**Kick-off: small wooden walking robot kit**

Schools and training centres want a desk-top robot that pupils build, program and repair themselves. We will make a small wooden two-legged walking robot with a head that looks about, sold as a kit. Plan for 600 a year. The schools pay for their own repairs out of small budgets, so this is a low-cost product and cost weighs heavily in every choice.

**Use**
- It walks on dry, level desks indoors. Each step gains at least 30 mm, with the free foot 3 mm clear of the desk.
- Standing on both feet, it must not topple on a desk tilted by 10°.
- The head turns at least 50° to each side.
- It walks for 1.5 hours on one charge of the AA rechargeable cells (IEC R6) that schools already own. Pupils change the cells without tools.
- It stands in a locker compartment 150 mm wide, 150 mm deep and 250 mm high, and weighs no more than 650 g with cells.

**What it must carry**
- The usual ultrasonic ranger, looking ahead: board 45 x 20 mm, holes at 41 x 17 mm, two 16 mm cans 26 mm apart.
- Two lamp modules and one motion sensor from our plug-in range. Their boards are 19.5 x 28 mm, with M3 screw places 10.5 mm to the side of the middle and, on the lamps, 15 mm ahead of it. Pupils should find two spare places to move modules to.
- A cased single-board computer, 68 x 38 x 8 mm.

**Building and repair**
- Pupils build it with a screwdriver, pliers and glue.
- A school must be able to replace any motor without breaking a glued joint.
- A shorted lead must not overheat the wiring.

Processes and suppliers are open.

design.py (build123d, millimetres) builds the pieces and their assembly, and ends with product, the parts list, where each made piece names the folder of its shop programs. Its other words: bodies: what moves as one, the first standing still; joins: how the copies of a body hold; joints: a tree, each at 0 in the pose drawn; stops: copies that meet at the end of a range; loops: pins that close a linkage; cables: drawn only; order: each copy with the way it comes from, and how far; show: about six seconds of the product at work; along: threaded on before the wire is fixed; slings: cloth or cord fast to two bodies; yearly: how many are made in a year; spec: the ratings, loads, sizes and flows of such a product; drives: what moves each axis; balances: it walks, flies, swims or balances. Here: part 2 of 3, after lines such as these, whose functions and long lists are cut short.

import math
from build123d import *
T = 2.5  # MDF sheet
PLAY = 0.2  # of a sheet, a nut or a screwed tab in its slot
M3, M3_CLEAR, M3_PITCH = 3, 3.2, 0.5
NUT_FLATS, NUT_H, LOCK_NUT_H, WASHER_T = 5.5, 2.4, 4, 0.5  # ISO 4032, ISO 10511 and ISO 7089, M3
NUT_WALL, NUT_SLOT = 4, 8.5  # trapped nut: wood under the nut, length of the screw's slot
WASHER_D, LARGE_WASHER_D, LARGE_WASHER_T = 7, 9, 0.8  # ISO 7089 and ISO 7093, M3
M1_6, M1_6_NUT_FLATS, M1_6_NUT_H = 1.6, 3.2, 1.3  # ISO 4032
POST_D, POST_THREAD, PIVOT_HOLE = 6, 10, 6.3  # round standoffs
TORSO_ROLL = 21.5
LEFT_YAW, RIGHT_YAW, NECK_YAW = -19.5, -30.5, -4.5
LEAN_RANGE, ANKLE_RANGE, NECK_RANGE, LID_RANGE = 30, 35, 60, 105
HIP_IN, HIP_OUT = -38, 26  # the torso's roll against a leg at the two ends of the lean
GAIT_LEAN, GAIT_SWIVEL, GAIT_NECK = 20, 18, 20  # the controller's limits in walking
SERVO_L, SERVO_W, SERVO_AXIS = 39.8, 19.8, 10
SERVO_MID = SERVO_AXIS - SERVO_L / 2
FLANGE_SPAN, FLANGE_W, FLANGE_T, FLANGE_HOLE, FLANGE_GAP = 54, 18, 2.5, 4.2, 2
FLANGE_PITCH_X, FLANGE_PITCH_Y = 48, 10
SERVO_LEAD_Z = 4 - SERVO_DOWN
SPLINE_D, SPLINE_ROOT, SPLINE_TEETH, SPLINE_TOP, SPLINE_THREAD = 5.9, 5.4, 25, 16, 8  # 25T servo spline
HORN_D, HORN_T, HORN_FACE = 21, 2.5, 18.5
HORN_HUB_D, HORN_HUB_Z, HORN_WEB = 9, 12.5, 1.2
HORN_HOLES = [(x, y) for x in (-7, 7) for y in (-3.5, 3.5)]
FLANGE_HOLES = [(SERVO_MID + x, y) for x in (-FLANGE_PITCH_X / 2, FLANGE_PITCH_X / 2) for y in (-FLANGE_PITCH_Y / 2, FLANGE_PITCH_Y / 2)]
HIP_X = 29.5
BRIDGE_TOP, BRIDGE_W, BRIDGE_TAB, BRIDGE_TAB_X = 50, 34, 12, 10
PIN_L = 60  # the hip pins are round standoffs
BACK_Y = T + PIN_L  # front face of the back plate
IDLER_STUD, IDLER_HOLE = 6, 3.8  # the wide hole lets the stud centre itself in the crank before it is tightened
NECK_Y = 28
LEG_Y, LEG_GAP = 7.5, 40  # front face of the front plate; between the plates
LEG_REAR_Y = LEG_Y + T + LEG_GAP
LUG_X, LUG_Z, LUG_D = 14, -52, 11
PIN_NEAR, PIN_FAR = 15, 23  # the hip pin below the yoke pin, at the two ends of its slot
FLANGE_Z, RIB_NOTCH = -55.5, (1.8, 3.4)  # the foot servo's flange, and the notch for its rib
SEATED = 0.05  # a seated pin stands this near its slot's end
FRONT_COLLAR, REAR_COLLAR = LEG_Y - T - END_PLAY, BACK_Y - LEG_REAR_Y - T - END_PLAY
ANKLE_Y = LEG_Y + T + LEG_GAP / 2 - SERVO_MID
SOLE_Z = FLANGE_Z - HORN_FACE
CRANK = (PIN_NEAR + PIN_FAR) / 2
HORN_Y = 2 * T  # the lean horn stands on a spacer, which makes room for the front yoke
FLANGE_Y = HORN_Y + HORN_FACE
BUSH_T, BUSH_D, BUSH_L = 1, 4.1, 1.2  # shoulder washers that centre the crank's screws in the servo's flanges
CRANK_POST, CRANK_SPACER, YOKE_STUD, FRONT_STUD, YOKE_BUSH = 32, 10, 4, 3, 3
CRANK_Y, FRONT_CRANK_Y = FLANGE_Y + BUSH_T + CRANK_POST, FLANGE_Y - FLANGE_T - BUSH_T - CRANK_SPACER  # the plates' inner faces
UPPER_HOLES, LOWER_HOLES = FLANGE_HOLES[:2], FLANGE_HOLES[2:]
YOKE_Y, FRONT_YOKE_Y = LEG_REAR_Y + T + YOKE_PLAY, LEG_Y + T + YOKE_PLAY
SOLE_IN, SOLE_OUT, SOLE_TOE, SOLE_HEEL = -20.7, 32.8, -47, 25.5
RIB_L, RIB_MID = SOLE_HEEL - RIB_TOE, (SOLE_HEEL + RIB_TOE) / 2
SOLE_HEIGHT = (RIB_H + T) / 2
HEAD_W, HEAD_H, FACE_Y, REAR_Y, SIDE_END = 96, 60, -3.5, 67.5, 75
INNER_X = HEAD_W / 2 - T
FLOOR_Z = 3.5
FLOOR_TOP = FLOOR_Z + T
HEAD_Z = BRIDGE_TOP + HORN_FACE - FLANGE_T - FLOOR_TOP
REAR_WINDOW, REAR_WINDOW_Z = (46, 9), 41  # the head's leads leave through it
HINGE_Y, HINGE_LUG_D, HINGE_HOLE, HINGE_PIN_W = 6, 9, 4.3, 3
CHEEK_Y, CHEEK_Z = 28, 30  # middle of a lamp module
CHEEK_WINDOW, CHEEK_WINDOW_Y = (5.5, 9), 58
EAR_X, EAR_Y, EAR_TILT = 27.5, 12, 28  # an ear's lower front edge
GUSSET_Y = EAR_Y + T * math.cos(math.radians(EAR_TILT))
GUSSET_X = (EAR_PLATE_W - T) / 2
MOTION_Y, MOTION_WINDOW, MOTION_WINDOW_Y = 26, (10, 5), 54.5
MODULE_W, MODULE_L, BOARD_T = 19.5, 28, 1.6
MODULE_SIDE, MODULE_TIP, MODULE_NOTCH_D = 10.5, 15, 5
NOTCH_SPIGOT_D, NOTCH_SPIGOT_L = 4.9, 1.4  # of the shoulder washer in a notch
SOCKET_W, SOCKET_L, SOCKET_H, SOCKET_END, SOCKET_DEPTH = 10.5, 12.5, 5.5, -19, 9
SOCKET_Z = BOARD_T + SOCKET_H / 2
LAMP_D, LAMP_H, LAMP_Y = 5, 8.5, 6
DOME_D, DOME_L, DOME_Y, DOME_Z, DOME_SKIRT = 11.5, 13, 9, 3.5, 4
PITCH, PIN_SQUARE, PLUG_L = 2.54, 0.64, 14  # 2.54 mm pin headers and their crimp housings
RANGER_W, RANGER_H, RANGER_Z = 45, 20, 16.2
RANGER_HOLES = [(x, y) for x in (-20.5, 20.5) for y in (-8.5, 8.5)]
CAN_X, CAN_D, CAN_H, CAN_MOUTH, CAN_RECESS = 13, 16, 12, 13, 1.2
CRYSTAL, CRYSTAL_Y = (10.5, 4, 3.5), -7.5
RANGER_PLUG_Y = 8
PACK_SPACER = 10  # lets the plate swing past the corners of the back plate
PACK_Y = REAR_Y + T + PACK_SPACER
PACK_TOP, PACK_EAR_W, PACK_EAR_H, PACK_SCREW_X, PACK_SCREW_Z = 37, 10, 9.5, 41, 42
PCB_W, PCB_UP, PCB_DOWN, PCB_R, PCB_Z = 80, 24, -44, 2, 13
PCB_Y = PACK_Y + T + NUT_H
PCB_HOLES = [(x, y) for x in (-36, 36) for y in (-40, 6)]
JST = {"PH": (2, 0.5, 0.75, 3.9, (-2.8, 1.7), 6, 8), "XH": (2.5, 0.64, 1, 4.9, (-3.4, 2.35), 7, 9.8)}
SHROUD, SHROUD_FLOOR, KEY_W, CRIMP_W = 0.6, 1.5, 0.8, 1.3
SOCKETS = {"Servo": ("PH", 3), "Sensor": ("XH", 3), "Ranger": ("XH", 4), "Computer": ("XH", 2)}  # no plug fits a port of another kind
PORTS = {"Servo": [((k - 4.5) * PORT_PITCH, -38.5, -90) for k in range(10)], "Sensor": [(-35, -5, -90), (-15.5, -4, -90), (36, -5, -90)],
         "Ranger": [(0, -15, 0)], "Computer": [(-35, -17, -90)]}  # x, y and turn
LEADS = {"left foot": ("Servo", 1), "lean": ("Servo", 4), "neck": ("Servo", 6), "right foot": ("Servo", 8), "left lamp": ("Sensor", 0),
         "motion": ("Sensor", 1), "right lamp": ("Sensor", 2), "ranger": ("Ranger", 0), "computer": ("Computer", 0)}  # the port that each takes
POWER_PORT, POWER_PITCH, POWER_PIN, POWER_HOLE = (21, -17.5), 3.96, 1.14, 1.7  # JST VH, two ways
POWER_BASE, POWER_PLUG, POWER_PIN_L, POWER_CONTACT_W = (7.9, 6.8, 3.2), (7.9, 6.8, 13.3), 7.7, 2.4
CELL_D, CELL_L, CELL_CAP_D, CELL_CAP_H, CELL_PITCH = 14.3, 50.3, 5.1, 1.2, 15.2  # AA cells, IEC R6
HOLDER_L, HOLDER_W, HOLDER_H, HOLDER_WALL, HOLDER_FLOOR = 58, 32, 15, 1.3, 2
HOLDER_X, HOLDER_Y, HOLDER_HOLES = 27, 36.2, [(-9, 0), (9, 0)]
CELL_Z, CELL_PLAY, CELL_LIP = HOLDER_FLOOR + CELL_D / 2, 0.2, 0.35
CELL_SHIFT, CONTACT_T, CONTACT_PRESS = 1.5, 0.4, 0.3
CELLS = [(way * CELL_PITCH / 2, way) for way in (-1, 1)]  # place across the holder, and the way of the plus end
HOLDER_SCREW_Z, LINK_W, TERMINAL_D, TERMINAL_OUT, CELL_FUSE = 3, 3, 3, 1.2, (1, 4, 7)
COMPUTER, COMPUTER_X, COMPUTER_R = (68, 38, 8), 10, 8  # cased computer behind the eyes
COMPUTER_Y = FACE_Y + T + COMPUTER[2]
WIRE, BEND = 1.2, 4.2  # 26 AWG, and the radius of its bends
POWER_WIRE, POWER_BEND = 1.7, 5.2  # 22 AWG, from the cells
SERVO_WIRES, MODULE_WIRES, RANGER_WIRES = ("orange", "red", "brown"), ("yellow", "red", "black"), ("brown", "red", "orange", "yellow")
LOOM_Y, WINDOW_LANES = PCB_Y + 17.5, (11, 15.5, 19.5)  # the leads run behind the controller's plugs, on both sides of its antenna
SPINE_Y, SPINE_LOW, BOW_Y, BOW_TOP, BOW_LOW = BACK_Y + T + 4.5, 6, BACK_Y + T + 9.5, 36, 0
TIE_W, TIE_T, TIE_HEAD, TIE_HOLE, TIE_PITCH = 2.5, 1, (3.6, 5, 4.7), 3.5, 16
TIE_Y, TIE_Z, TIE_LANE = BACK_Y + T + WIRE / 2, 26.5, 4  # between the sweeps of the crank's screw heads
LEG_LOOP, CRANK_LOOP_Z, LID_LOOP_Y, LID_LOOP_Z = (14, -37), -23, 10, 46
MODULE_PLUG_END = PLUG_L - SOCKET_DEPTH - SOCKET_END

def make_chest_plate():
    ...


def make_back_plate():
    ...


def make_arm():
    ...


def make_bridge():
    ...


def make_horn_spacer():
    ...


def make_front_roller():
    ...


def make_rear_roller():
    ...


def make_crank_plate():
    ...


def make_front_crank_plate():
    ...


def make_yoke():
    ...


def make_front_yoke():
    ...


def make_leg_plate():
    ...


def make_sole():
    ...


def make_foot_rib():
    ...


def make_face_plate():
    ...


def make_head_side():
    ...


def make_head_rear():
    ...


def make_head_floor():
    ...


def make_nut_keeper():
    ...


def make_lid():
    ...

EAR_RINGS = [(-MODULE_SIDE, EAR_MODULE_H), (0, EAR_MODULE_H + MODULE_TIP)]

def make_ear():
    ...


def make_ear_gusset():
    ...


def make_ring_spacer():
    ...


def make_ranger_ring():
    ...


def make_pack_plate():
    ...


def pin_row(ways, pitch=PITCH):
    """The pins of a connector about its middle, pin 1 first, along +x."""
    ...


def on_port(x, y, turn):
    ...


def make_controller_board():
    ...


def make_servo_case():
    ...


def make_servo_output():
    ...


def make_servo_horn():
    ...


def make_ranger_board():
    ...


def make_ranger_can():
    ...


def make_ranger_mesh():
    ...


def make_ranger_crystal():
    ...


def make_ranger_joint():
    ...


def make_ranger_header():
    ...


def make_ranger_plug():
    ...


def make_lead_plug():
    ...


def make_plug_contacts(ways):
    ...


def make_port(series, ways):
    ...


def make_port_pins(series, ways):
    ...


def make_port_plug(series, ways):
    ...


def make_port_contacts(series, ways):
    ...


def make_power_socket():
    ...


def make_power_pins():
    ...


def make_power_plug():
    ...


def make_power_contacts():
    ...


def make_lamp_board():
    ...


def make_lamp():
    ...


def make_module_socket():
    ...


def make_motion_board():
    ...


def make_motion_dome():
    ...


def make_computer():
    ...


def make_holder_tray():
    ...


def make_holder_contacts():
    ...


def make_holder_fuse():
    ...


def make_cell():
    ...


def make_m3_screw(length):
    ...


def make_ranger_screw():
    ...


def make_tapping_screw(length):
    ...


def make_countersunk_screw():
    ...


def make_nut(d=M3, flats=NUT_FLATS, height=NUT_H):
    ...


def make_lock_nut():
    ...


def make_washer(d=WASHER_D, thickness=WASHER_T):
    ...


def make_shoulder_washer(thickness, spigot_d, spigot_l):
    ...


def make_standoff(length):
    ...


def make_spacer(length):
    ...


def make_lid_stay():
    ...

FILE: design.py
def make_cable_tie():
    with BuildPart() as tie:  # closed through the back plate, whose outer face is y = 0
        with BuildSketch():
            with Locations((0, (WIRE - T) / 2)):
                RectangleRounded(TIE_PITCH + TIE_T, T + WIRE + 2 * TIE_T, TIE_T + 0.2)
                RectangleRounded(TIE_PITCH - TIE_T, T + WIRE, 0.2, mode=Mode.SUBTRACT)
        extrude(amount=TIE_W / 2, both=True)
        with Locations((TIE_PITCH / 2 + 1, TIE_HEAD[1] / 2)):
            Box(*TIE_HEAD)
    return tie.part


# ---------------------------------------------------------------- where the links stand
def frame(origin, x_dir, z_dir):
    return Plane(origin, x_dir=x_dir, z_dir=z_dir).location


def forward(x, y, z):
    """Local z points to the front (-y), local y up."""
    return frame((x, y, z), (1, 0, 0), (0, -1, 0))


def rearward(x, y, z):
    """Local z points to the rear, local y up."""
    return frame((x, y, z), (-1, 0, 0), (0, 1, 0))


def sideways(x, y, z):
    """Local z points to +x, local y up."""
    return frame((x, y, z), (0, 1, 0), (1, 0, 0))


def roll(point, toward):
    """A frame at a point whose z leans toward another point, about the fore-and-aft axis."""
    return Pos(point) * Rot(0, math.degrees(math.atan2(toward.X - point.X, toward.Z - point.Z)), 0)


FLIP = Rot(180, 0, 0)
LEFT_LEG = Pos(HIP_X, 0, SOLE_HEIGHT - SOLE_Z)
TORSO = LEFT_LEG * Pos(0, 0, -PIN_FAR) * Rot(0, TORSO_ROLL, 0) * Pos(-HIP_X, 0, 0)
LEAN_AXIS, LEFT_TOP, RIGHT_HIP = TORSO.position, LEFT_LEG.position, (TORSO * Pos(-HIP_X, 0, 0)).position
SPAN = (LEFT_TOP - LEAN_AXIS).length
CRANK_FRAME = roll(LEAN_AXIS, LEFT_TOP) * Rot(0, -math.degrees(math.acos((CRANK**2 + SPAN**2 - HIP_X**2) / (2 * CRANK * SPAN))), 0)
CRANK_PIN = (CRANK_FRAME * Pos(0, 0, CRANK)).position
RIGHT_TOP = CRANK_PIN * 2 - LEFT_TOP
YOKE = roll(CRANK_PIN, LEFT_TOP) * Rot(0, -90, 0)
RIGHT_LEG = roll(RIGHT_HIP, RIGHT_TOP) * Pos(0, 0, (RIGHT_TOP - RIGHT_HIP).length)
LEAN = TORSO_ROLL - CRANK_FRAME.orientation.Y
LEFT_FOOT = LEFT_LEG * Pos(0, ANKLE_Y, SOLE_Z) * Rot(0, 0, LEFT_YAW)
RIGHT_FOOT = RIGHT_LEG * Pos(0, ANKLE_Y, SOLE_Z) * Rot(0, 0, RIGHT_YAW)
HEAD = TORSO * Pos(0, NECK_Y, HEAD_Z) * Rot(0, 0, NECK_YAW) * Pos(0, -NECK_Y, 0)
LID = HEAD * Pos(0, HINGE_Y, HEAD_H)

LEGS = [(LEFT_LEG, 1), (RIGHT_LEG, -1)]  # with the side of the lug
FEET = [(LEFT_FOOT, 1), (RIGHT_FOOT, -1)]
SERVOS = [*[leg * frame((0, ANKLE_Y, FLANGE_Z), (0, 1, 0), (0, 0, -1)) for leg, _ in LEGS],
          CRANK_FRAME * frame((0, FLANGE_Y, 0), (0, 0, -1), (0, -1, 0)),
          HEAD * frame((0, NECK_Y, FLOOR_TOP + FLANGE_T), (0, -1, 0), (0, 0, -1))]  # left foot, right foot, lean, neck
HORNS = [*[foot * Pos(0, 0, HORN_FACE) * FLIP for foot, _ in FEET],
         TORSO * forward(0, FLANGE_Y, 0),
         TORSO * Pos(0, NECK_Y, BRIDGE_TOP + HORN_FACE) * FLIP]
LEAN_SERVO, NECK_SERVO = SERVOS[2:]
LEAN_HORN, NECK_HORN = HORNS[2:]
YOKE_ENDS = [leg * rearward(0, LEG_REAR_Y + T, 0) for leg, _ in LEGS]
RANGER = TORSO * forward(0, -T, RANGER_Z)
RANGER_PLUG = RANGER * frame((0, RANGER_PLUG_Y, -PITCH / 2), (0, 0, 1), (0, 1, 0))
EARS = [LID * Pos(x, GUSSET_Y, T / 2) * Rot(90 - EAR_TILT, 0, 0) for x in (EAR_X, -EAR_X)]
MOTION = LID * Pos(0, MOTION_Y, T / 2 + T) * Rot(0, 0, 180)
CHEEKS = [HEAD * frame((side * (HEAD_W / 2 + T), CHEEK_Y, CHEEK_Z), (0, 0, side), (side, 0, 0)) for side in (1, -1)]
MODULE_SCREWS = [*[cheek * Pos(x, y) for cheek, side in zip(CHEEKS, (1, -1)) for x, y in ((side * MODULE_SIDE, 0), (0, MODULE_TIP))],
                 MOTION * Pos(-MODULE_SIDE, 0)]
SOCKET = frame((0, SOCKET_END, SOCKET_Z), (0, 0, 1), (0, 1, 0))
LEAD_PLUGS = [place * SOCKET * Pos(0, 0, SOCKET_DEPTH) * FLIP for place in (*CHEEKS, MOTION)]
HOLDERS = [HEAD * frame((side * HOLDER_X, HOLDER_Y, FLOOR_TOP), (0, 1, 0), (0, 0, 1)) for side in (1, -1)]
PCB = HEAD * rearward(0, PCB_Y, PCB_Z)
PCB_TOP = PCB * Pos(0, 0, BOARD_T)
PORT_AT = {kind: [PCB_TOP * on_port(*port) for port in ports] for kind, ports in PORTS.items()}
TAKEN = {kind: [k for of, k in LEADS.values() if of == kind] for kind in PORTS}
PLUG_AT = {kind: [PORT_AT[kind][k] * Pos(0, 0, SHROUD_FLOOR) for k in TAKEN[kind]] for kind in PORTS}

if __name__ == "__main__":
    screw_6, screw_8, screw_10, screw_12, screw_20, screw_25 = (make_m3_screw(length) for length in (6, 8, 10, 12, 20, 25))
    tapping_6, tapping_10, ranger_screw, sunk = make_tapping_screw(6), make_tapping_screw(10), make_ranger_screw(), make_countersunk_screw()
    nut, lock_nut, ranger_nut = make_nut(), make_lock_nut(), make_nut(M1_6, M1_6_NUT_FLATS, M1_6_NUT_H)
    washer, large_washer = make_washer(), make_washer(LARGE_WASHER_D, LARGE_WASHER_T)
    module_washer, crank_washer = make_shoulder_washer(WASHER_T, NOTCH_SPIGOT_D, NOTCH_SPIGOT_L), make_shoulder_washer(BUSH_T, BUSH_D, BUSH_L)
    leg_post, crank_post, hip_pin = make_standoff(LEG_GAP), make_standoff(CRANK_POST), make_standoff(PIN_L)
    yoke_bush, crank_spacer, pack_spacer = make_spacer(YOKE_BUSH), make_spacer(CRANK_SPACER), make_spacer(PACK_SPACER)
    front_roller, rear_roller = make_front_roller(), make_rear_roller()
    sole, rib, leg_plate, arm = make_sole(), make_foot_rib(), make_leg_plate(), make_arm()
    side_plate, ear, gusset, keeper = make_head_side(), make_ear(), make_ear_gusset(), make_nut_keeper()
    ring, ranger_ring = make_ring_spacer(), make_ranger_ring()
    case, output, horn = make_servo_case(), make_servo_output(), make_servo_horn()
    can, mesh, joint = make_ranger_can(), make_ranger_mesh(), make_ranger_joint()
    tray, holder_contacts, holder_fuse, cell = make_holder_tray(), make_holder_contacts(), make_holder_fuse(), make_cell()
    lamp_board, lamp, socket = make_lamp_board(), make_lamp(), make_module_socket()
    lead_plug, lead_contacts = make_lead_plug(), make_plug_contacts(3)
    port, pins, port_plug, port_contacts = ({kind: make(*series) for kind, series in SOCKETS.items()}
                                            for make in (make_port, make_port_pins, make_port_plug, make_port_contacts))
    assembly = Compound(children=[
        LEFT_FOOT * Pos(0, 0, -T) * sole,  # Sole-1
        RIGHT_FOOT * Rot(0, 180, 0) * sole,  # Sole-2
        *[foot * sideways(side * x - T / 2, RIB_MID, -T / 2) * rib for foot, side in FEET for x in (SOLE_IN - T / 2, SOLE_OUT + T / 2)],  # Foot rib
        *[leg * (forward(0, y + T, 0) if side > 0 else rearward(0, y, 0)) * leg_plate for leg, side in LEGS for y in (LEG_Y, LEG_REAR_Y)],  # Leg plate
        *[leg * forward(x, LEG_REAR_Y, z) * leg_post for leg, side in LEGS for x, z in ((0, 0), (side * LUG_X, LUG_Z))],  # Leg standoff
        *[leg * forward(x, LEG_Y, z) * screw_10 for leg, side in LEGS for x, z in ((0, 0), (side * LUG_X, LUG_Z))],  # Leg screw
        *[leg * rearward(side * LUG_X, LEG_REAR_Y + T, LUG_Z) * screw_10 for leg, side in LEGS],  # Leg screw
        *[place * yoke_bush for place in YOKE_ENDS],  # Yoke bush
        *[place * Pos(0, 0, YOKE_BUSH) * large_washer for place in YOKE_ENDS],  # Bush washer
        *[place * Pos(0, 0, YOKE_BUSH + LARGE_WASHER_T) * screw_12 for place in YOKE_ENDS],  # Bush screw
        *[place * case for place in SERVOS],  # Servo case
        *[place * output for place in HORNS],  # Servo output
        *[place * horn for place in HORNS],  # Servo horn
        *[place * Pos(0, 0, SPLINE_TOP + HORN_WEB) * screw_8 for place in HORNS],  # Spline screw
        *[place * Pos(x, y, HORN_FACE + T) * tapping_6 for place in (*HORNS[:2], NECK_HORN) for x, y in HORN_HOLES],  # Horn screw
        *[LEAN_HORN * Pos(x, y, FLANGE_Y) * tapping_10 for x, y in HORN_HOLES],  # Lean horn screw
        TORSO * forward(0, HORN_Y, 0) * make_horn_spacer(),  # Horn spacer-1
        TORSO * forward(0, T, 0) * make_chest_plate(),  # Chest plate-1
        TORSO * forward(0, BACK_Y + T, 0) * make_back_plate(),  # Back plate-1
        TORSO * forward(0, 2 * T, 0) * arm,  # Arm-1
        TORSO * rearward(0, T, 0) * arm,  # Arm-2
        TORSO * Pos(0, 0, BRIDGE_TOP - T) * make_bridge(),  # Bridge-1
        TORSO * rearward(0, BACK_Y + T, BRIDGE_TOP - T / 2) * screw_10,  # Bridge screw-1
        TORSO * forward(0, BACK_Y - NUT_WALL, BRIDGE_TOP - T / 2) * nut,  # Bridge nut-1
        *[TORSO * rearward(x, T, 0) * hip_pin for x in (HIP_X, -HIP_X)],  # Hip pin
        *[TORSO * end * screw_10 for x in (HIP_X, -HIP_X) for end in (forward(x, 0, 0), rearward(x, BACK_Y + T, 0))],  # Hip screw
        *[TORSO * rearward(x, T + FRONT_COLLAR, 0) * front_roller for x in (HIP_X, -HIP_X)],  # Front roller
        *[TORSO * forward(x, BACK_Y - REAR_COLLAR, 0) * rear_roller for x in (HIP_X, -HIP_X)],  # Rear roller
        TORSO * forward(0, BACK_Y - LARGE_WASHER_T, 0) * make_standoff(IDLER_STUD),  # Idler stud-1
        *[TORSO * place * large_washer for place in (forward(0, BACK_Y, 0), rearward(0, BACK_Y + T, 0))],  # Idler washer
        TORSO * rearward(0, BACK_Y + T + LARGE_WASHER_T, 0) * screw_10,  # Idler screw-1
        TORSO * Pos(0, BACK_Y + T, TIE_Z) * make_cable_tie(),  # Cable tie-1
        CRANK_FRAME * forward(0, CRANK_Y + T, 0) * make_crank_plate(),  # Crank plate-1
        CRANK_FRAME * forward(0, FRONT_CRANK_Y, 0) * make_front_crank_plate(),  # Front crank plate-1
        *[LEAN_SERVO * Pos(x, y, FLANGE_T) * crank_washer for x, y in FLANGE_HOLES],  # Crank washer
        *[LEAN_SERVO * Pos(x, y) * FLIP * crank_washer for x, y in FLANGE_HOLES],  # Crank washer
        *[LEAN_SERVO * Pos(x, y, -BUSH_T - CRANK_POST) * crank_post for x, y in FLANGE_HOLES],  # Crank standoff
        *[LEAN_SERVO * Pos(x, y, FLANGE_T + BUSH_T) * crank_spacer for x, y in UPPER_HOLES],  # Crank spacer
        *[LEAN_SERVO * Pos(x, y, FLANGE_T + BUSH_T + CRANK_SPACER + T) * screw_25 for x, y in UPPER_HOLES],  # Long crank screw
        *[LEAN_SERVO * Pos(x, y, -BUSH_T - CRANK_POST - T) * FLIP * screw_10 for x, y in FLANGE_HOLES],  # Crank screw
        *[LEAN_SERVO * Pos(x, y, FLANGE_T + BUSH_T) * screw_10 for x, y in LOWER_HOLES],  # Crank screw
        CRANK_FRAME * forward(0, CRANK_Y, CRANK) * make_standoff(YOKE_STUD),  # Yoke stud-1
        CRANK_FRAME * rearward(0, FRONT_CRANK_Y, CRANK) * make_standoff(FRONT_STUD),  # Front yoke stud-1
        CRANK_FRAME * forward(0, FRONT_CRANK_Y - T, CRANK) * washer,  # Yoke washer-1
        CRANK_FRAME * rearward(0, CRANK_Y + T, CRANK) * screw_6,  # Yoke screw-1
        CRANK_FRAME * forward(0, FRONT_CRANK_Y - T - WASHER_T, CRANK) * screw_6,  # Yoke screw-2
        YOKE * forward(0, YOKE_Y + T, 0) * make_yoke(),  # Yoke-1
        YOKE * forward(0, FRONT_YOKE_Y + T, 0) * make_front_yoke(),  # Front yoke-1
        RANGER * make_ranger_board(),  # Ranger board-1
        *[RANGER * Pos(x, 0, BOARD_T) * can for x in (CAN_X, -CAN_X)],  # Ranger can
        *[RANGER * Pos(x, 0, BOARD_T + CAN_H - CAN_RECESS) * mesh for x in (CAN_X, -CAN_X)],  # Ranger mesh
        RANGER * Pos(0, CRYSTAL_Y, BOARD_T) * make_ranger_crystal(),  # Ranger crystal-1
        *[RANGER * Pos(x, RANGER_PLUG_Y, BOARD_T) * joint for x, _ in pin_row(4)],  # Ranger pin
        RANGER_PLUG * Pos(0, 0, -PITCH) * make_ranger_header(),  # Ranger header-1
        RANGER_PLUG * make_ranger_plug(),  # Ranger plug-1
        RANGER_PLUG * make_plug_contacts(4),  # Ranger contacts-1
        *[RANGER * Pos(x, y, -T) * ranger_ring for x, y in RANGER_HOLES],  # Ranger ring
        *[RANGER * Pos(x, y, BOARD_T) * ranger_screw for x, y in RANGER_HOLES],  # Ranger screw
        *[RANGER * Pos(x, y, -2 * T) * FLIP * ranger_nut for x, y in RANGER_HOLES],  # Ranger nut
        HEAD * Pos(0, 0, FLOOR_Z) * make_head_floor(),  # Head floor-1
        *[NECK_SERVO * Pos(x, y, -WASHER_T) * FLIP * screw_10 for x, y in FLANGE_HOLES],  # Neck screw
        *[NECK_SERVO * Pos(x, y, -WASHER_T) * washer for x, y in FLANGE_HOLES],  # Neck washer
        *[NECK_SERVO * Pos(x, y, FLANGE_T + T) * Rot(0, 0, 90) * lock_nut for x, y in FLANGE_HOLES],  # Neck nut
        *[NECK_SERVO * Pos(SERVO_MID, 0, FLANGE_T + T) * Rot(0, 0, turn) * Pos(FLANGE_PITCH_X / 2, 0) * keeper for turn in (0, 180)],  # Nut keeper
        HEAD * forward(0, FACE_Y + T, 0) * make_face_plate(),  # Face plate-1
        *[HEAD * sideways(x, 0, 0) * side_plate for x in (INNER_X, -HEAD_W / 2)],  # Head side
        HEAD * forward(0, REAR_Y + T, 0) * make_head_rear(),  # Head rear-1
        LID * Pos(0, 0, -T / 2) * make_lid(),  # Lid-1
        HEAD * sideways(0, 0, 0) * make_lid_stay(),  # Lid stay-1
        *[place * ear for place in EARS],  # Ear
        *[LID * sideways(x + g - T / 2, GUSSET_Y, T / 2) * gusset for x in (EAR_X, -EAR_X) for g in (GUSSET_X, -GUSSET_X)],  # Ear gusset
        *[place * Pos(x, y, T) * ring for place in EARS for x, y in EAR_RINGS],  # Ring spacer
        *[place * Pos(0, 0, -T) * ring for place in MODULE_SCREWS],  # Ring spacer
        *[place * Pos(0, 0, BOARD_T) * module_washer for place in MODULE_SCREWS],  # Module washer
        *[place * Pos(0, 0, BOARD_T + WASHER_T) * screw_10 for place in MODULE_SCREWS],  # Module screw
        *[place * Pos(0, 0, -2 * T) * FLIP * nut for place in MODULE_SCREWS],  # Module nut
        *[place * lamp_board for place in CHEEKS],  # Lamp board
        *[place * Pos(0, LAMP_Y, BOARD_T) * lamp for place in CHEEKS],  # Lamp LED
        *[place * SOCKET * socket for place in CHEEKS],  # Lamp socket
        MOTION * make_motion_board(),  # Motion sensor board-1
        MOTION * frame((0, DOME_Y, DOME_Z), (1, 0, 0), (0, 1, 0)) * make_motion_dome(),  # Motion sensor dome-1
        MOTION * SOCKET * socket,  # Motion sensor socket-1
        *[place * lead_plug for place in LEAD_PLUGS],  # Lead plug
        *[place * lead_contacts for place in LEAD_PLUGS],  # Lead contacts
        HEAD * forward(COMPUTER_X, COMPUTER_Y, FLOOR_TOP + COMPUTER[1] / 2) * make_computer(),  # Computer-1
        *[place * tray for place in HOLDERS],  # Battery holder
        *[place * holder_contacts for place in HOLDERS],  # Holder contacts
        *[place * holder_fuse for place in HOLDERS],  # Holder fuse
        *[place * Pos(x, y, HOLDER_SCREW_Z) * sunk for place in HOLDERS for x, y in HOLDER_HOLES],  # Holder screw
        *[place * Pos(x, y, -T - NUT_H) * nut for place in HOLDERS for x, y in HOLDER_HOLES],  # Holder nut
        *[place * frame((way * (CELL_SHIFT - CELL_L / 2), y, CELL_Z), (0, 0, 1), (way, 0, 0)) * cell for place in HOLDERS for y, way in CELLS],  # Cell
        HEAD * forward(0, PACK_Y + T, 0) * make_pack_plate(),  # Pack plate-1
        *[HEAD * forward(x, PACK_Y, PACK_SCREW_Z) * pack_spacer for x in (PACK_SCREW_X, -PACK_SCREW_X)],  # Pack spacer
        *[HEAD * forward(x, REAR_Y, PACK_SCREW_Z) * screw_20 for x in (PACK_SCREW_X, -PACK_SCREW_X)],  # Pack screw
        *[PCB * Pos(x, y, -NUT_H) * nut for x, y in PCB_HOLES],  # Pack nut
        *[HEAD * rearward(x, PACK_Y + T, PACK_SCREW_Z) * nut for x in (PACK_SCREW_X, -PACK_SCREW_X)],  # Pack nut
        *[PCB * Pos(x, y, -NUT_H - T) * FLIP * screw_10 for x, y in PCB_HOLES],  # Board screw
        *[PCB_TOP * Pos(x, y) * nut for x, y in PCB_HOLES],  # Board nut
        PCB * make_controller_board(),  # Controller board-1
        *[place * port["Servo"] for place in PORT_AT["Servo"]],  # Servo port
        *[place * pins["Servo"] for place in PORT_AT["Servo"]],  # Servo port pins
        *[place * port_plug["Servo"] for place in PLUG_AT["Servo"]],  # Servo port plug
        *[place * port_contacts["Servo"] for place in PLUG_AT["Servo"]],  # Servo port contacts
        *[place * port["Sensor"] for place in PORT_AT["Sensor"]],  # Sensor port
        *[place * pins["Sensor"] for place in PORT_AT["Sensor"]],  # Sensor port pins
        *[place * port_plug["Sensor"] for place in PLUG_AT["Sensor"]],  # Sensor port plug
        *[place * port_contacts["Sensor"] for place in PLUG_AT["Sensor"]],  # Sensor port contacts
        PORT_AT["Ranger"][0] * port["Ranger"],  # Ranger port-1
        PORT_AT["Ranger"][0] * pins["Ranger"],  # Ranger port pins-1
        PLUG_AT["Ranger"][0] * port_plug["Ranger"],  # Ranger port plug-1
        PLUG_AT["Ranger"][0] * port_contacts["Ranger"],  # Ranger port contacts-1
        PORT_AT["Computer"][0] * port["Computer"],  # Computer port-1
        PORT_AT["Computer"][0] * pins["Computer"],  # Computer port pins-1
        PLUG_AT["Computer"][0] * port_plug["Computer"],  # Computer port plug-1
        PLUG_AT["Computer"][0] * port_contacts["Computer"],  # Computer port contacts-1
        PCB_TOP * Pos(*POWER_PORT) * make_power_socket(),  # Power socket-1
        PCB_TOP * Pos(*POWER_PORT) * make_power_pins(),  # Power pins-1
        PCB_TOP * Pos(*POWER_PORT, POWER_BASE[2]) * make_power_plug(),  # Power plug-1
        PCB_TOP * Pos(*POWER_PORT, POWER_BASE[2]) * make_power_contacts(),  # Power contacts-1
    ])

# ---------------------------------------------------------------- the product
def at(place, x=0, y=0, z=0):
    return [round(v, 3) for v in (place * Pos(x, y, z)).position]


def way(place, x, y, z):
    return [round(v, 6) for v in ((place * Pos(x, y, z)).position - place.position).normalized()]


def some(piece, *numbers):
    return [f"{piece}-{n}" for n in numbers]


def upto(piece, count):
    return some(piece, *range(1, count + 1))


def put(copies, place, direction, travel=30):
    return {"put": [copies] if isinstance(copies, str) else copies, "from": way(place, *direction), "travel": travel}


def path(place, *moves):
    return [[round(v * travel, 3) for v in way(place, *direction)] for direction, travel in moves]


def first(*copies):
    return {"put": list(copies)}


def group(name, *steps):
    return {"group": name, "steps": list(steps)}


UP, DOWN, FRONT, REAR, LEFT, RIGHT = (0, 0, 1), (0, 0, -1), (0, -1, 0), (0, 1, 0), (1, 0, 0), (-1, 0, 0)
FORE_AFT = [0, 1, 0]


def cut(name):
    return {"folder": name.lower().replace(" ", "_"), "material": "MDF", "finish": "MDF"}


def bought(name, material, finish, grams, **more):
    return {"bought": name, "material": material, "finish": finish, "grams": grams, **more}


def connector(name, housing, housing_grams, metal, metal_grams, colour="black"):
    return {housing: bought(name, "PBT", f"{colour} plastic", housing_grams), metal: bought(name, "brass", "gold", metal_grams)}


def jst_pair(kind):
    series, ways = SOCKETS[kind]
    pitch = JST[series][0]
    rating, share = f"{pitch} mm pitch, keyed, {JST_AMPS[series]} A", ways * pitch / 100
    return {**connector(f"JST {series} header B{ways}B-{series}, {rating}", f"{kind} port", round(3 * share, 2), f"{kind} port pins", share, "white"),
            **connector(f"JST {series} plug {series}-{ways}, {rating}", f"{kind} port plug", round(2 * share, 2), f"{kind} port contacts", share, "white")}


def steel(name):
    return {"bought": name, "finish": "blackened steel"}


def thread(z0, z1):
    return {"male": False, "d": M3, "pitch": M3_PITCH, "from": [0, 0, z0], "to": [0, 0, z1]}


def standoff(length):
    return bought(f"round standoff M3 x {length}, female-female, outside 6, nylon", "PA6", "white plastic", round(0.029 * length, 2),
                  threads=[thread(0, POST_THREAD), thread(length, length - POST_THREAD)])


def stud(length):
    return bought(f"round standoff M3 x {length}, tapped through, outside 6, brass", "brass", "brass", round(0.18 * length, 2),
                  threads=[thread(0, length)])


def spacer(length):
    return bought(f"round spacer M3 x {length}, bore 3.2, outside 6, nylon", "PA6", "white plastic", round(0.023 * length, 2))


SERVO = "hobby servo standard 37 g, 40 x 20, plastic gears, potentiometer, 4.8 V, 0.32 N m"
RANGER_UNIT = "ultrasonic ranger module HC-SR04, 5 V 15 mA"
LAMP_UNIT = "LED module, blue, 3.3 to 5 V 10 mA"
MOTION_UNIT = "PIR motion sensor module, 3.3 V 1 mA"
HOLDER_UNIT = "battery holder 2 x AA, 58 x 32 x 15, leads, with resettable fuse 2.6 A, 2.4 V"
JST_AMPS = {"PH": 2, "XH": 3}
MDF_PIECES = ["Sole", "Foot rib", "Leg plate", "Chest plate", "Back plate", "Arm", "Bridge", "Horn spacer", "Crank plate", "Front crank plate",
              "Yoke", "Front yoke", "Ranger ring", "Head floor", "Face plate", "Head side", "Head rear", "Lid", "Ear", "Ear gusset", "Ring spacer",
              "Pack plate", "Nut keeper"]

PIECES = {
    **{name: cut(name) for name in MDF_PIECES},
    "Front roller": {"folder": "front_roller", "material": "acetal (POM)", "finish": "white plastic"},
    "Rear roller": {"folder": "rear_roller", "material": "acetal (POM)", "finish": "white plastic"},
    "Controller board": {"folder": "controller_board", "material": "FR4", "finish": "green plastic"},  # the green is its solder mask
    "Servo case": bought(SERVO, "ABS", "black plastic", 36),
    "Servo output": bought(SERVO, "acetal (POM)", "white plastic", 1, threads=[thread(SPLINE_TOP, SPLINE_TOP - SPLINE_THREAD)]),
    "Servo horn": bought("round servo horn 21 mm, 25 teeth", "PA6", "black plastic", 1.1),
    **{name: bought(RANGER_UNIT, *rest) for name, *rest in (
        ("Ranger board", "FR4", "#16305c paint", 3.6), ("Ranger can", "aluminium", "aluminium", 1.9),
        ("Ranger mesh", "stainless steel 304", "#2a2c28 paint", 0.1),
        ("Ranger crystal", "steel", "nickel", 0.5), ("Ranger pin", "tin", "nickel", 0.01), ("Ranger header", "PBT", "black plastic", 0.3))},
    "Lamp board": bought(LAMP_UNIT, "FR4", "white paint", 1.6),
    "Lamp LED": bought(LAMP_UNIT, "epoxy", "clear", 0.3),
    "Lamp socket": bought(LAMP_UNIT, "PBT", "black plastic", 0.8),
    "Motion sensor board": bought(MOTION_UNIT, "FR4", "white paint", 1.6),
    "Motion sensor dome": bought(MOTION_UNIT, "HDPE", "white plastic", 1),
    "Motion sensor socket": bought(MOTION_UNIT, "PBT", "black plastic", 0.8),
    "Computer": bought("single-board computer with Wi-Fi in a case, 68 x 38 x 8, 5 V 0.2 A, with lead and adhesive pad", "ABS", "black plastic", 22),
    **jst_pair("Servo"), **jst_pair("Sensor"), **jst_pair("Ranger"), **jst_pair("Computer"),
    **connector("latching crimp plug 1x3, 2.54 mm pitch, keyed, 3 A", "Lead plug", 0.23, "Lead contacts", 0.3),
    **connector("crimp plug 1x4, 2.54 mm pitch, 3 A", "Ranger plug", 0.3, "Ranger contacts", 0.4),
    **connector("JST VH header B2P-VH, keyed, 10 A", "Power socket", 0.3, "Power pins", 0.3, "white"),
    **connector("JST VH plug VHR-2N, keyed, 10 A", "Power plug", 0.6, "Power contacts", 0.5, "white"),
    "Battery holder": bought(HOLDER_UNIT, "PP", "black plastic", 5.5),
    "Holder contacts": bought(HOLDER_UNIT, "spring steel", "nickel", 1, flexible=True),
    "Holder fuse": bought(HOLDER_UNIT, "epoxy", "#d8b020 plastic", 0.1),
    "Cell": bought("CELL AA NiMH 1.2 V 1.9 Ah", "steel", "#7fb52a paint", 26),
    "Cable tie": bought("cable tie 2.5 x 100, nylon, 80 N", "PA6", "black plastic", 0.15, flexible=True),
    "Lid stay": bought("woven polyester tape 4 x 0.3, 150 N", "fabric", "#d9c9a0 plastic", 0.1),
    "Leg standoff": standoff(LEG_GAP), "Crank standoff": standoff(CRANK_POST), "Hip pin": standoff(PIN_L),
    "Idler stud": stud(IDLER_STUD), "Yoke stud": stud(YOKE_STUD), "Front yoke stud": stud(FRONT_STUD),
    "Yoke bush": spacer(YOKE_BUSH), "Crank spacer": spacer(CRANK_SPACER), "Pack spacer": spacer(PACK_SPACER),
    # A screw is held by the nylon of its standoff or lock nut, by the plastic of its servo, or by a weak thread lock that is safe on plastics.
    "Spline screw": steel("ISO7045 M3x8"),
    **{name: steel("ISO7045 M3x10") for name in ("Leg screw", "Hip screw", "Crank screw", "Neck screw")},
    "Bush screw": steel("ISO7045 M3x12"), "Long crank screw": steel("ISO7045 M3x25"),
    "Yoke screw": steel("ISO7045 M3x6, thread lock"),
    **{name: steel("ISO7045 M3x10, thread lock") for name in ("Idler screw", "Bridge screw", "Module screw", "Board screw")},
    "Pack screw": steel("ISO7045 M3x20, thread lock"),     "Holder screw": bought("cross-recessed countersunk screw ISO7046 M3x8, thread lock", "steel", "blackened steel", 0.54,
                           threads=[{**thread(-2, -8), "male": True}]),
    "Horn screw": steel("TAPPING 1.7x6"), "Lean horn screw": steel("TAPPING 1.7x10"),
    "Ranger screw": {"bought": "ISO7045 M1.6x8, thread lock", "finish": "zinc steel"}, "Ranger nut": {"bought": "ISO4032 M1.6", "finish": "zinc steel"},
    **{name: steel("ISO4032 M3") for name in ("Bridge nut", "Module nut", "Pack nut", "Board nut", "Holder nut")},
    "Neck nut": steel("ISO10511 M3"),
    **{name: steel("ISO7089 M3") for name in ("Yoke washer", "Neck washer")},
    **{name: bought("large or penny washer ISO7093 M3, 9 x 0.8, zinc steel", "mild steel", "zinc steel", 0.35) for name in ("Bush washer", "Idler washer")},
    "Crank washer": bought(f"shoulder washer for M3, nylon, flange 7, spigot {BUSH_D}", "PA6", "#efe6c4 plastic", 0.04),
    "Module washer": bought(f"shoulder washer for M3, nylon, flange 7, spigot {NOTCH_SPIGOT_D}", "PA6", "#efe6c4 plastic", 0.04),
}

HORN_SCREWS = {1: upto("Horn screw", 4), 2: some("Horn screw", 5, 6, 7, 8), 3: upto("Lean horn screw", 4), 4: some("Horn screw", 9, 10, 11, 12)}


def horn_set(n):
    """What turns with the output of servo n."""
    return [f"Servo output-{n}", f"Servo horn-{n}", f"Spline screw-{n}", *HORN_SCREWS[n]]


def foot_set(n):
    return [f"Sole-{n}", *some("Foot rib", 2 * n - 1, 2 * n), *horn_set(n)]


def leg_set(n):
    pair = 2 * n - 1, 2 * n
    return [*some("Leg plate", *pair), *some("Leg standoff", *pair), *some("Leg screw", *pair, n + 4), f"Servo case-{n}",
            f"Yoke bush-{n}", f"Bush washer-{n}", f"Bush screw-{n}"]


def lamp_set(n):
    return [f"Lamp board-{n}", f"Lamp LED-{n}", f"Lamp socket-{n}"]


def holder_set(n):
    return [f"Battery holder-{n}", f"Holder contacts-{n}", f"Holder fuse-{n}"]


def plug(kind, n):
    return [f"{kind} plug-{n}", f"{kind} contacts-{n}"]


RANGER_SET = ["Ranger board-1", *upto("Ranger can", 2), *upto("Ranger mesh", 2), "Ranger crystal-1", *upto("Ranger pin", 4), "Ranger header-1"]
MOTION_SET = ["Motion sensor board-1", "Motion sensor dome-1", "Motion sensor socket-1"]
HEADERS = [*[[f"{kind} port-{n}", f"{kind} port pins-{n}"] for kind, ports in PORTS.items() for n in range(1, len(ports) + 1)],
           ["Power socket-1", "Power pins-1"]]
PORT_PLUGS = [*[plug(f"{kind} port", n) for kind, taken in TAKEN.items() for n in range(1, len(taken) + 1)], plug("Power", 1)]

BODIES = {
    "left foot": foot_set(1),
    "left leg": leg_set(1),
    "torso": ["Chest plate-1", "Back plate-1", *upto("Arm", 2), "Bridge-1", "Bridge screw-1", "Bridge nut-1", "Horn spacer-1", *upto("Hip pin", 2),
              *upto("Hip screw", 4), *upto("Front roller", 2), *upto("Rear roller", 2), "Idler stud-1", *upto("Idler washer", 2), "Idler screw-1",
              "Cable tie-1", *horn_set(3), *horn_set(4), *RANGER_SET, *upto("Ranger ring", 4), *upto("Ranger screw", 4), *upto("Ranger nut", 4),
              *plug("Ranger", 1)],
    "crank": ["Servo case-3", "Crank plate-1", "Front crank plate-1", *upto("Crank standoff", 4), *upto("Crank spacer", 2), *upto("Crank screw", 6),
              *upto("Long crank screw", 2), *upto("Crank washer", 8), "Yoke stud-1", "Front yoke stud-1", "Yoke washer-1", *upto("Yoke screw", 2)],
    "yoke": ["Yoke-1"],
    "front yoke": ["Front yoke-1"],
    "right leg": leg_set(2),
    "right foot": foot_set(2),
    "head": ["Head floor-1", "Servo case-4", *upto("Neck screw", 4), *upto("Neck washer", 4), *upto("Neck nut", 4), *upto("Nut keeper", 2),
             "Face plate-1", *upto("Head side", 2), "Head rear-1", "Lid stay-1", *some("Ring spacer", 5, 6, 7, 8), *upto("Module washer", 4),
             *upto("Module screw", 4), *upto("Module nut", 4), *lamp_set(1), *lamp_set(2), *plug("Lead", 1), *plug("Lead", 2), "Computer-1",
             *holder_set(1), *holder_set(2), *upto("Holder screw", 4), *upto("Holder nut", 4), *upto("Cell", 4),
             "Pack plate-1", *upto("Pack spacer", 2), *upto("Pack screw", 2), *upto("Pack nut", 6),
             "Controller board-1", *upto("Board screw", 4), *upto("Board nut", 4), *sum(HEADERS + PORT_PLUGS, [])],
    "lid": ["Lid-1", *upto("Ear", 2), *upto("Ear gusset", 4), *some("Ring spacer", 1, 2, 3, 4, 9), *MOTION_SET, "Module washer-5",
            "Module screw-5", "Module nut-5", *plug("Lead", 3)],
}

JOINS = [
    *[[f"Foot rib-{n}", f"Sole-{(n + 1) // 2}", "glue"] for n in range(1, 5)],
    *[[f"Servo horn-{n}", f"Servo output-{n}", "press"] for n in range(1, 5)],  # pushed onto the spline, and held by its screw
    *[[copy, f"Lamp board-{n}", "solder"] for n in (1, 2) for copy in lamp_set(n)[1:]],
    *[[copy, "Chest plate-1", "glue"] for copy in (*upto("Arm", 2), "Bridge-1")],
    *[[side, copy, "glue"] for side in upto("Head side", 2) for copy in ("Head floor-1", "Head rear-1", "Face plate-1")],
    *[[copy, "Head floor-1", "glue"] for copy in ("Face plate-1", "Head rear-1", "Pack plate-1", *upto("Nut keeper", 2))],
    ["Computer-1", "Face plate-1", "glue"],  # an adhesive pad, which peels off
    *[[f"Ear gusset-{n}", copy, "glue"] for n in range(1, 5) for copy in ("Lid-1", f"Ear-{(n + 1) // 2}")],
    *[[f"Ring spacer-{n}", f"Ear-{(n + 1) // 2}", "glue"] for n in range(1, 5)],
    *[[f"Ring spacer-{n}", f"Head side-{(n - 3) // 2}", "glue"] for n in range(5, 9)],
    ["Ring spacer-9", "Lid-1", "glue"],
    ["Lid stay-1", "Head rear-1", "glue"], ["Lid stay-1", "Lid-1", "glue"],
    *[[pins, "Controller board-1", "solder"] for _, pins in HEADERS],
    # Pins are pressed into their headers; crimp contacts latch in their plugs and spring onto the pins, and come off by hand
    *[[*pair, "press"] for pair in (*HEADERS, *PORT_PLUGS, *[plug("Lead", n) for n in (1, 2, 3)], plug("Ranger", 1))],
    *[[f"Lead contacts-{n}", copy, "press"] for n, copy in enumerate(("Lamp socket-1", "Lamp socket-2", "Motion sensor socket-1"), 1)],
    *[[f"{kind} port contacts-{n}", f"{kind} port pins-{k + 1}", "press"] for kind, taken in TAKEN.items() for n, k in enumerate(taken, 1)],
    ["Ranger contacts-1", "Ranger header-1", "press"], ["Power contacts-1", "Power pins-1", "press"],
    *[[f"Cell-{n}", f"Battery holder-{(n + 1) // 2}", "snap"] for n in range(1, 5)],
]


def about(neutral, reach):
    """The range of a joint that is drawn that far from its middle."""
    return [round(-reach - neutral, 1), round(reach - neutral, 1)]


def swivel(angle):
    """Both feet at that angle to their legs."""
    return {"left ankle": angle - LEFT_YAW, "right ankle": angle - RIGHT_YAW}


def rock(angle):
    """The crank at that angle from its middle. While both feet stand, the yokes stay level and the pins travel in their slots."""
    climb = PIN_FAR - CRANK - HIP_X * math.sin(math.radians(angle))
    return {"lean": round(angle - LEAN, 1), "left hip.slide": round(min(max(climb, SEATED), PIN_FAR - PIN_NEAR - SEATED), 2)}


# The hips are alike: a pin with two rollers in the leg's slots, and the two yokes on its top. As a tree, the left one is named for its
# pin and the right one for its yoke end, and loops close them. The floor sets the pins' places while both feet stand; from PIN_SEATS
# on, the body's weight seats the pin of the leg that it leans over, and the other foot lifts.
# An ankle has its whole range while its foot stands; the right one's "after" is the drawn pose mirrored. In walking the ankles turn
# together and the controller keeps to the gait's limits, within which the lifted foot clears the standing leg by 2 mm and the centre
# of mass stays 7 mm inside the standing foot.
PIN_SEATS = math.degrees(math.asin((PIN_FAR - CRANK) / HIP_X))
MIRRORED = {**rock(-LEAN), "left hip.turn": round(RIGHT_LEG.orientation.Y - 2 * TORSO_ROLL, 1), "left ankle": -RIGHT_YAW - LEFT_YAW}
JOINTS = [
    {"name": "left ankle", "type": "hinge", "on": "left foot", "moves": "left leg", "at": at(LEFT_FOOT), "axis": way(LEFT_LEG, *DOWN),
     "range": about(LEFT_YAW, ANKLE_RANGE)},
    {"name": "left hip", "type": "turn-slide", "on": "left leg", "moves": "torso", "at": at(TORSO, HIP_X, NECK_Y), "axis": way(LEFT_LEG, *UP),
     "about": FORE_AFT, "range": {"slide": [0, PIN_FAR - PIN_NEAR], "turn": [HIP_IN - TORSO_ROLL, HIP_OUT - TORSO_ROLL]}, "after": swivel(0),
     "holds_by": "load"},
    {"name": "lean", "type": "hinge", "on": "torso", "moves": "crank", "at": at(TORSO, 0, FLANGE_Y), "axis": [0, -1, 0],
     "range": about(LEAN, LEAN_RANGE), "after": {**swivel(0), "left hip.slide": PIN_FAR - CRANK}},
    {"name": "yoke pivot", "type": "hinge", "on": "crank", "moves": "yoke", "at": at(YOKE, 0, YOKE_Y + T / 2), "axis": FORE_AFT},
    {"name": "front yoke pivot", "type": "hinge", "on": "crank", "moves": "front yoke", "at": at(YOKE, 0, FRONT_YOKE_Y + T / 2), "axis": FORE_AFT},
    {"name": "right hip", "type": "hinge", "on": "yoke", "moves": "right leg", "at": at(RIGHT_LEG, 0, YOKE_Y + T / 2), "axis": FORE_AFT},
    {"name": "right ankle", "type": "hinge", "on": "right leg", "moves": "right foot", "at": at(RIGHT_FOOT), "axis": way(RIGHT_LEG, *UP),
     "range": about(RIGHT_YAW, ANKLE_RANGE), "after": MIRRORED},
    {"name": "neck", "type": "hinge", "on": "torso", "moves": "head", "at": at(TORSO, 0, NECK_Y, BRIDGE_TOP), "axis": way(TORSO, *UP),
     "range": about(NECK_YAW, NECK_RANGE)},
    {"name": "lid", "type": "hinge", "on": "head", "moves": "lid", "at": at(LID), "axis": way(LID, *LEFT), "range": [0, LID_RANGE],
     "holds_by": "hand"},
]


def foot_steps(n):
    (foot, side), (leg, _), pair = FEET[n - 1], LEGS[n - 1], (2 * n - 1, 2 * n)
    return [
        group(f"foot {n}", first(f"Sole-{n}"), put(f"Foot rib-{pair[0]}", foot, (-side, 0, 0)), put(f"Foot rib-{pair[1]}", foot, (side, 0, 0)),
              put(f"Servo horn-{n}", foot, UP), put(HORN_SCREWS[n], foot, DOWN)),
        group(f"leg {n}", first(f"Leg plate-{pair[0]}"), put(some("Leg standoff", *pair), leg, REAR), put(some("Leg screw", *pair), leg, FRONT),
              put([f"Servo case-{n}", f"Servo output-{n}"], leg, REAR, 60), put(f"Leg plate-{pair[1]}", leg, REAR),
              put(f"Leg screw-{n + 4}", leg, REAR), put(f"@foot {n}", leg, DOWN), put(f"Spline screw-{n}", leg, DOWN)),
    ]


def hang_leg(n, side):
    """A finished leg slides into the front yoke's fork and is screwed to the rear yoke's eye."""
    return [put(f"@leg {n}", YOKE, side, 60), *[put(f"{piece}-{n}", YOKE, REAR) for piece in ("Yoke bush", "Bush washer", "Bush screw")]]


def cheek_steps(n):
    pair = 2 * n - 1, 2 * n
    return group(f"cheek {n}", first(f"Head side-{n}"), put(some("Ring spacer", *[k + 4 for k in pair]), CHEEKS[n - 1], UP),
                 put(lamp_set(n), CHEEKS[n - 1], UP),
                 put(some("Module washer", *pair), CHEEKS[n - 1], UP), put(some("Module screw", *pair), CHEEKS[n - 1], UP),
                 put(some("Module nut", *pair), CHEEKS[n - 1], DOWN), put(plug("Lead", n), HEAD, REAR, 15))


# Each servo is centred before its horn goes on, and the controller trims the rest. The idler screw is tightened last, with the crank turning.
# In service the cells and the computer change through the lid; controller, plugs and modules change from outside.
# With the head turned aside, three screws free the back plate; the lean servo's spline screw then frees crank and legs as one.
ORDER = [
    *foot_steps(1), *foot_steps(2),
    group("crank plate", first("Crank plate-1"), put("Yoke stud-1", TORSO, FRONT), put("Yoke screw-1", TORSO, REAR),
          put(upto("Crank standoff", 4), TORSO, FRONT, 40), put(upto("Crank screw", 4), TORSO, REAR), put("Yoke-1", TORSO, FRONT, 40)),
    group("front crank plate", first("Front crank plate-1"), put("Front yoke stud-1", TORSO, REAR), put("Yoke washer-1", TORSO, FRONT),
          put("Yoke screw-2", TORSO, FRONT), put(upto("Long crank screw", 2), TORSO, FRONT), put(upto("Crank spacer", 2), TORSO, REAR),
          put("Front yoke-1", TORSO, REAR)),
    group("lean servo", first("Servo case-3", "Servo output-3"), put(upto("Crank washer", 4), TORSO, FRONT),
          put(some("Crank washer", 5, 6, 7, 8), TORSO, REAR, 40)),
    group("hips", first("@crank plate"), put("@lean servo", TORSO, FRONT, 40), put(some("Crank screw", 5, 6), TORSO, FRONT),
          put("@front crank plate", TORSO, FRONT, 40), *hang_leg(1, LEFT), *hang_leg(2, RIGHT)),
    group("back", first("Back plate-1"), put("Idler washer-2", TORSO, REAR), put("Idler screw-1", TORSO, REAR), put("Idler washer-1", TORSO, FRONT),
          put("Idler stud-1", TORSO, FRONT), {"put": ["Cable tie-1"], "in_place": "threaded"}),  # drawn tight once the leads are laid
    group("bridge", first("Bridge-1"), put("Servo horn-4", TORSO, UP), put(HORN_SCREWS[4], TORSO, DOWN), put("Bridge nut-1", TORSO, UP)),
    group("neck", first("Head floor-1"), put(upto("Nut keeper", 2), HEAD, DOWN), put(["Servo case-4", "Servo output-4"], HEAD, UP),
          put(upto("Neck washer", 4), HEAD, UP), put(upto("Neck screw", 4), HEAD, UP, 40), put(upto("Neck nut", 4), HEAD, DOWN),
          put(holder_set(1), HEAD, UP, 40), put(holder_set(2), HEAD, UP, 40), put(upto("Holder screw", 4), HEAD, UP, 40),
          put(upto("Holder nut", 4), HEAD, DOWN), put("@bridge", TORSO, DOWN), put("Spline screw-4", TORSO, DOWN)),
    group("pack", first("Pack plate-1"), put(upto("Board screw", 4), HEAD, FRONT), put(upto("Pack nut", 4), HEAD, REAR)),
    group("head rear", first("Head rear-1"), put(upto("Pack screw", 2), HEAD, FRONT), put(upto("Pack spacer", 2), HEAD, REAR),
          put("@pack", HEAD, REAR), put(some("Pack nut", 5, 6), HEAD, REAR)),
    group("controller", first("Controller board-1"), *[put(pair, HEAD, REAR) for pair in HEADERS]),
    *[group(f"ear {n}", first(f"Ear-{n}"), put(f"Ear gusset-{2 * n - 1}", LID, LEFT), put(f"Ear gusset-{2 * n}", LID, RIGHT),
            put(some("Ring spacer", 2 * n - 1, 2 * n), EARS[n - 1], UP)) for n in (1, 2)],
    group("lid", first("Lid-1"), put("Ring spacer-9", LID, UP), put(MOTION_SET, LID, UP), put("Module washer-5", LID, UP),
          put("Module screw-5", LID, UP),
          put("Module nut-5", LID, DOWN), put(plug("Lead", 3), LID, REAR), put("@ear 1", LID, UP), put("@ear 2", LID, UP)),
    cheek_steps(1), cheek_steps(2),
    group("face", first("Face plate-1"), put("Computer-1", HEAD, REAR)),
    first("Chest plate-1"), put(upto("Arm", 2), TORSO, REAR), put("Horn spacer-1", TORSO, REAR), put("Servo horn-3", TORSO, REAR),
    put(HORN_SCREWS[3], TORSO, FRONT), put(upto("Ranger ring", 4), TORSO, FRONT), put(RANGER_SET, TORSO, FRONT),
    put(upto("Ranger screw", 4), TORSO, FRONT), put(upto("Ranger nut", 4), TORSO, REAR),
    put(upto("Hip pin", 2), TORSO, REAR), put(some("Hip screw", 1, 3), TORSO, FRONT), put(upto("Front roller", 2), TORSO, REAR, 70),
    put("@hips", TORSO, REAR, 120), put("Spline screw-3", TORSO, FRONT), put(upto("Rear roller", 2), TORSO, REAR),
    put("@neck", TORSO, REAR, 80), put("@back", TORSO, REAR), put([*some("Hip screw", 2, 4), "Bridge screw-1"], TORSO, REAR),
    {"put": plug("Ranger", 1), "path": path(TORSO, (UP, 6.5), (FRONT, 20))},  # its lead comes from behind, through both windows
    put("@head rear", HEAD, REAR, 50), put(upto("Cell", 4), HEAD, UP, 60), put("@cheek 1", HEAD, LEFT),
    {**put("@lid", HEAD, RIGHT, 110), "turn": {"at": at(LID), "axis": way(LID, *LEFT), "angle": 30}}, put("@cheek 2", HEAD, RIGHT),
    put("@face", HEAD, FRONT), {"put": ["Lid stay-1"], "in_place": "threaded"},
    put("@controller", HEAD, REAR), put(upto("Board nut", 4), HEAD, REAR), *[put(pair, HEAD, REAR) for pair in PORT_PLUGS],
]

SHOW = [
    {"light": True, "seconds": 0.1},
    {"move": {**rock(GAIT_LEAN), **swivel(-GAIT_SWIVEL), "neck": -NECK_YAW}, "seconds": 0.3},
    {"move": rock(PIN_SEATS), "seconds": 0.3},
    {"move": rock(0), "seconds": 0.3},
    {"move": {"neck": 45}, "seconds": 0.4},
    {"move": {"neck": -40}, "seconds": 0.7},
    {"move": {"neck": 0}, "seconds": 0.4},
    {"move": {"lid": 60}, "seconds": 0.5},
    {"move": {"lid": 0}, "seconds": 0.4},
    {"move": rock(-PIN_SEATS), "seconds": 0.2},
    {"move": rock(-GAIT_LEAN), "seconds": 0.3},
    {"move": {**rock(-GAIT_LEAN), **swivel(GAIT_SWIVEL), "neck": GAIT_NECK - NECK_YAW}, "seconds": 0.6},
    {"move": rock(-PIN_SEATS), "seconds": 0.3},
    {"move": {**rock(PIN_SEATS), "neck": -NECK_YAW}, "seconds": 0.4},
    {"move": rock(GAIT_LEAN), "seconds": 0.3},
    {"move": {**rock(GAIT_LEAN), **swivel(-GAIT_SWIVEL)}, "seconds": 0.6},
    {"move": {**rock(LEAN), "left ankle": 0, "right ankle": 0, "neck": 0}, "seconds": 0.4},
]


def wires(colours, *corners, d=WIRE, bend=BEND):
    """The wires of one lead, round its corners: (body, frame, point, step from one wire to the next)."""
    cables = []
    for k, colour in enumerate(colours):
        points = [(place * Pos(Vector(point) + Vector(step) * (k - (len(colours) - 1) / 2))).position for _, place, point, step in corners]
        ways = [(b - a).normalized() for a, b in zip(points, points[1:])]
        through = [(corners[0][0], points[0], ways[0])]
        for (body, *_), point, arrive, leave in zip(corners[1:], points[1:], ways, ways[1:]):
            tangent = bend * math.tan(math.radians(arrive.get_angle(leave)) / 2)
            through += [(body, point - arrive * tangent, arrive), (body, point + leave * tangent, leave)]
        end = corners[-1][0], points[-1], ways[-1]
        apart = [through[0], *[b for a, b in zip(through, through[1:]) if (b[1] - a[1]).dot(b[2]) > 1 and (end[1] - b[1]).length > 0.3], end]
        cables.append({"d": d, "finish": f"{colour} plastic",
                       "through": [[body, [round(v, 2) for v in p], [round(v, 3) for v in heading]] for body, p, heading in apart]})
    return cables


def on(body, place, *corners):
    return [(body, place, point, step) for point, step in corners]


ACROSS, STACKED, PINS = Vector(WIRE, 0, 0), Vector(0, 0, WIRE), Vector(0, 0, PITCH)


def into_plug(lead, step=ACROSS):
    """The last bend of a lead, into its plug on the controller; the first wire goes to the top pin."""
    kind, k = LEADS[lead]
    (x, y, turn), (pitch, *_, mated) = PORTS[kind][k], JST[SOCKETS[kind][0]]
    pins = Vector(0, 0, -pitch) if turn else Vector(pitch, 0, 0)
    return on("head", HEAD, ((-x, LOOM_Y, PCB_Z + y), pins + Vector(step)), ((-x, PCB_Y + BOARD_T + mated, PCB_Z + y), pins))


def out_of_head(lead, lane, step=ACROSS):
    """Out through the rear window beside the antenna, and down behind the controller."""
    return [*on("head", HEAD, ((lane, REAR_Y - 3, REAR_WINDOW_Z), step), ((lane, LOOM_Y, REAR_WINDOW_Z), step)), *into_plug(lead, step)]


def up_the_back(lead, lane):
    """Up the back plate and under the tie, then round a hanging loop that gives the neck its slack."""
    places = (SPINE_Y, SPINE_LOW), (TIE_Y, TIE_Z - 8), (TIE_Y, BOW_TOP), (BOW_Y, BOW_TOP), (BOW_Y, BOW_LOW)
    last = into_plug(lead)
    return [*on("torso", TORSO, *[((lane, y, z), ACROSS) for y, z in places]),
            *on("head", HEAD, ((last[0][2][0], LOOM_Y, BOW_LOW - HEAD_Z), ACROSS)), *last]


def leg_lead(body, leg, side, lead):
    """Out through the rear leg plate, and round a hanging loop that gives the hip its slack."""
    z = FLANGE_Z - SERVO_LEAD_Z
    return wires(SERVO_WIRES, *on(body, leg, ((0, ANKLE_Y + SERVO_AXIS - 1, z), ACROSS), ((0, SPINE_Y, z), (WIRE, side * WIRE, 0))),
                 *on("torso", TORSO, ((side * LEG_LOOP[0], SPINE_Y + 6, LEG_LOOP[1]), (WIRE, side * WIRE, 0))), *up_the_back(lead, side * TIE_LANE))


def lamp_lead(side, lead):
    """In through the side plate, along the rear plate and out through its window. The signal pin is lowest on the left, highest on the right."""
    x, y, lane = side * (HEAD_W / 2 + T + SOCKET_Z), CHEEK_Y + MODULE_PLUG_END, side * WINDOW_LANES[2]
    pins, stacked, across = side * PINS, side * STACKED, -side * ACROSS
    return wires(MODULE_WIRES, *on("head", HEAD, ((x, y, CHEEK_Z), pins), ((x, CHEEK_WINDOW_Y, CHEEK_Z), pins),
                                   ((side * (INNER_X - 2), CHEEK_WINDOW_Y, CHEEK_Z), pins), ((side * (INNER_X - 9), REAR_Y - 3, CHEEK_Z), stacked),
                                   ((lane, REAR_Y - 3, REAR_WINDOW_Z), stacked), ((lane, LOOM_Y, REAR_WINDOW_Z), across)),
                 *into_plug(lead, across))


TERMINAL_Y, TERMINAL_Z = HOLDER_Y + HOLDER_L / 2 + POWER_WIRE / 2 + PLAY, FLOOR_TOP + CELL_Z
OUTER_TERMINAL, INNER_TERMINAL = HOLDER_X + CELL_PITCH / 2, HOLDER_X - CELL_PITCH / 2


def power_wire(colour, *corners):
    return wires([colour], *on("head", HEAD, *[(corner, ACROSS) for corner in corners]), d=POWER_WIRE, bend=POWER_BEND)


def battery_lead(colour, side):
    """From the outer terminal of one holder to the power plug."""
    lane, x, z = side - WINDOW_LANES[1], side * POWER_PITCH / 2 - POWER_PORT[0], PCB_Z + POWER_PORT[1]
    top, run = PCB_Y + BOARD_T + POWER_BASE[2] + POWER_PLUG[2], FLOOR_TOP + HOLDER_H + 3
    return power_wire(colour, (side * OUTER_TERMINAL, TERMINAL_Y, TERMINAL_Z + TERMINAL_D / 2), (side * OUTER_TERMINAL, TERMINAL_Y, run),
                      (lane, TERMINAL_Y, run), (lane, REAR_Y - 4, REAR_WINDOW_Z), (lane, LOOM_Y, REAR_WINDOW_Z),
                      (x, top + POWER_BEND + 1, z), (x, top, z))


LEAN_LEAD_Y, NECK_LEAD_Z, MOTION_PLUG_Z = FLANGE_Y - SERVO_LEAD_Z, FLOOR_TOP + FLANGE_T - SERVO_LEAD_Z, T / 2 + T + SOCKET_Z
RANGER_LEAD = (0, PITCH / 2 - T, RANGER_Z + RANGER_PLUG_Y + PLUG_L)
RANGER_RUN_Z, NECK_BEND_Y, FAN_Y = RANGER_LEAD[2] + BEND, NECK_Y - SERVO_AXIS - BEND, REAR_Y - 12
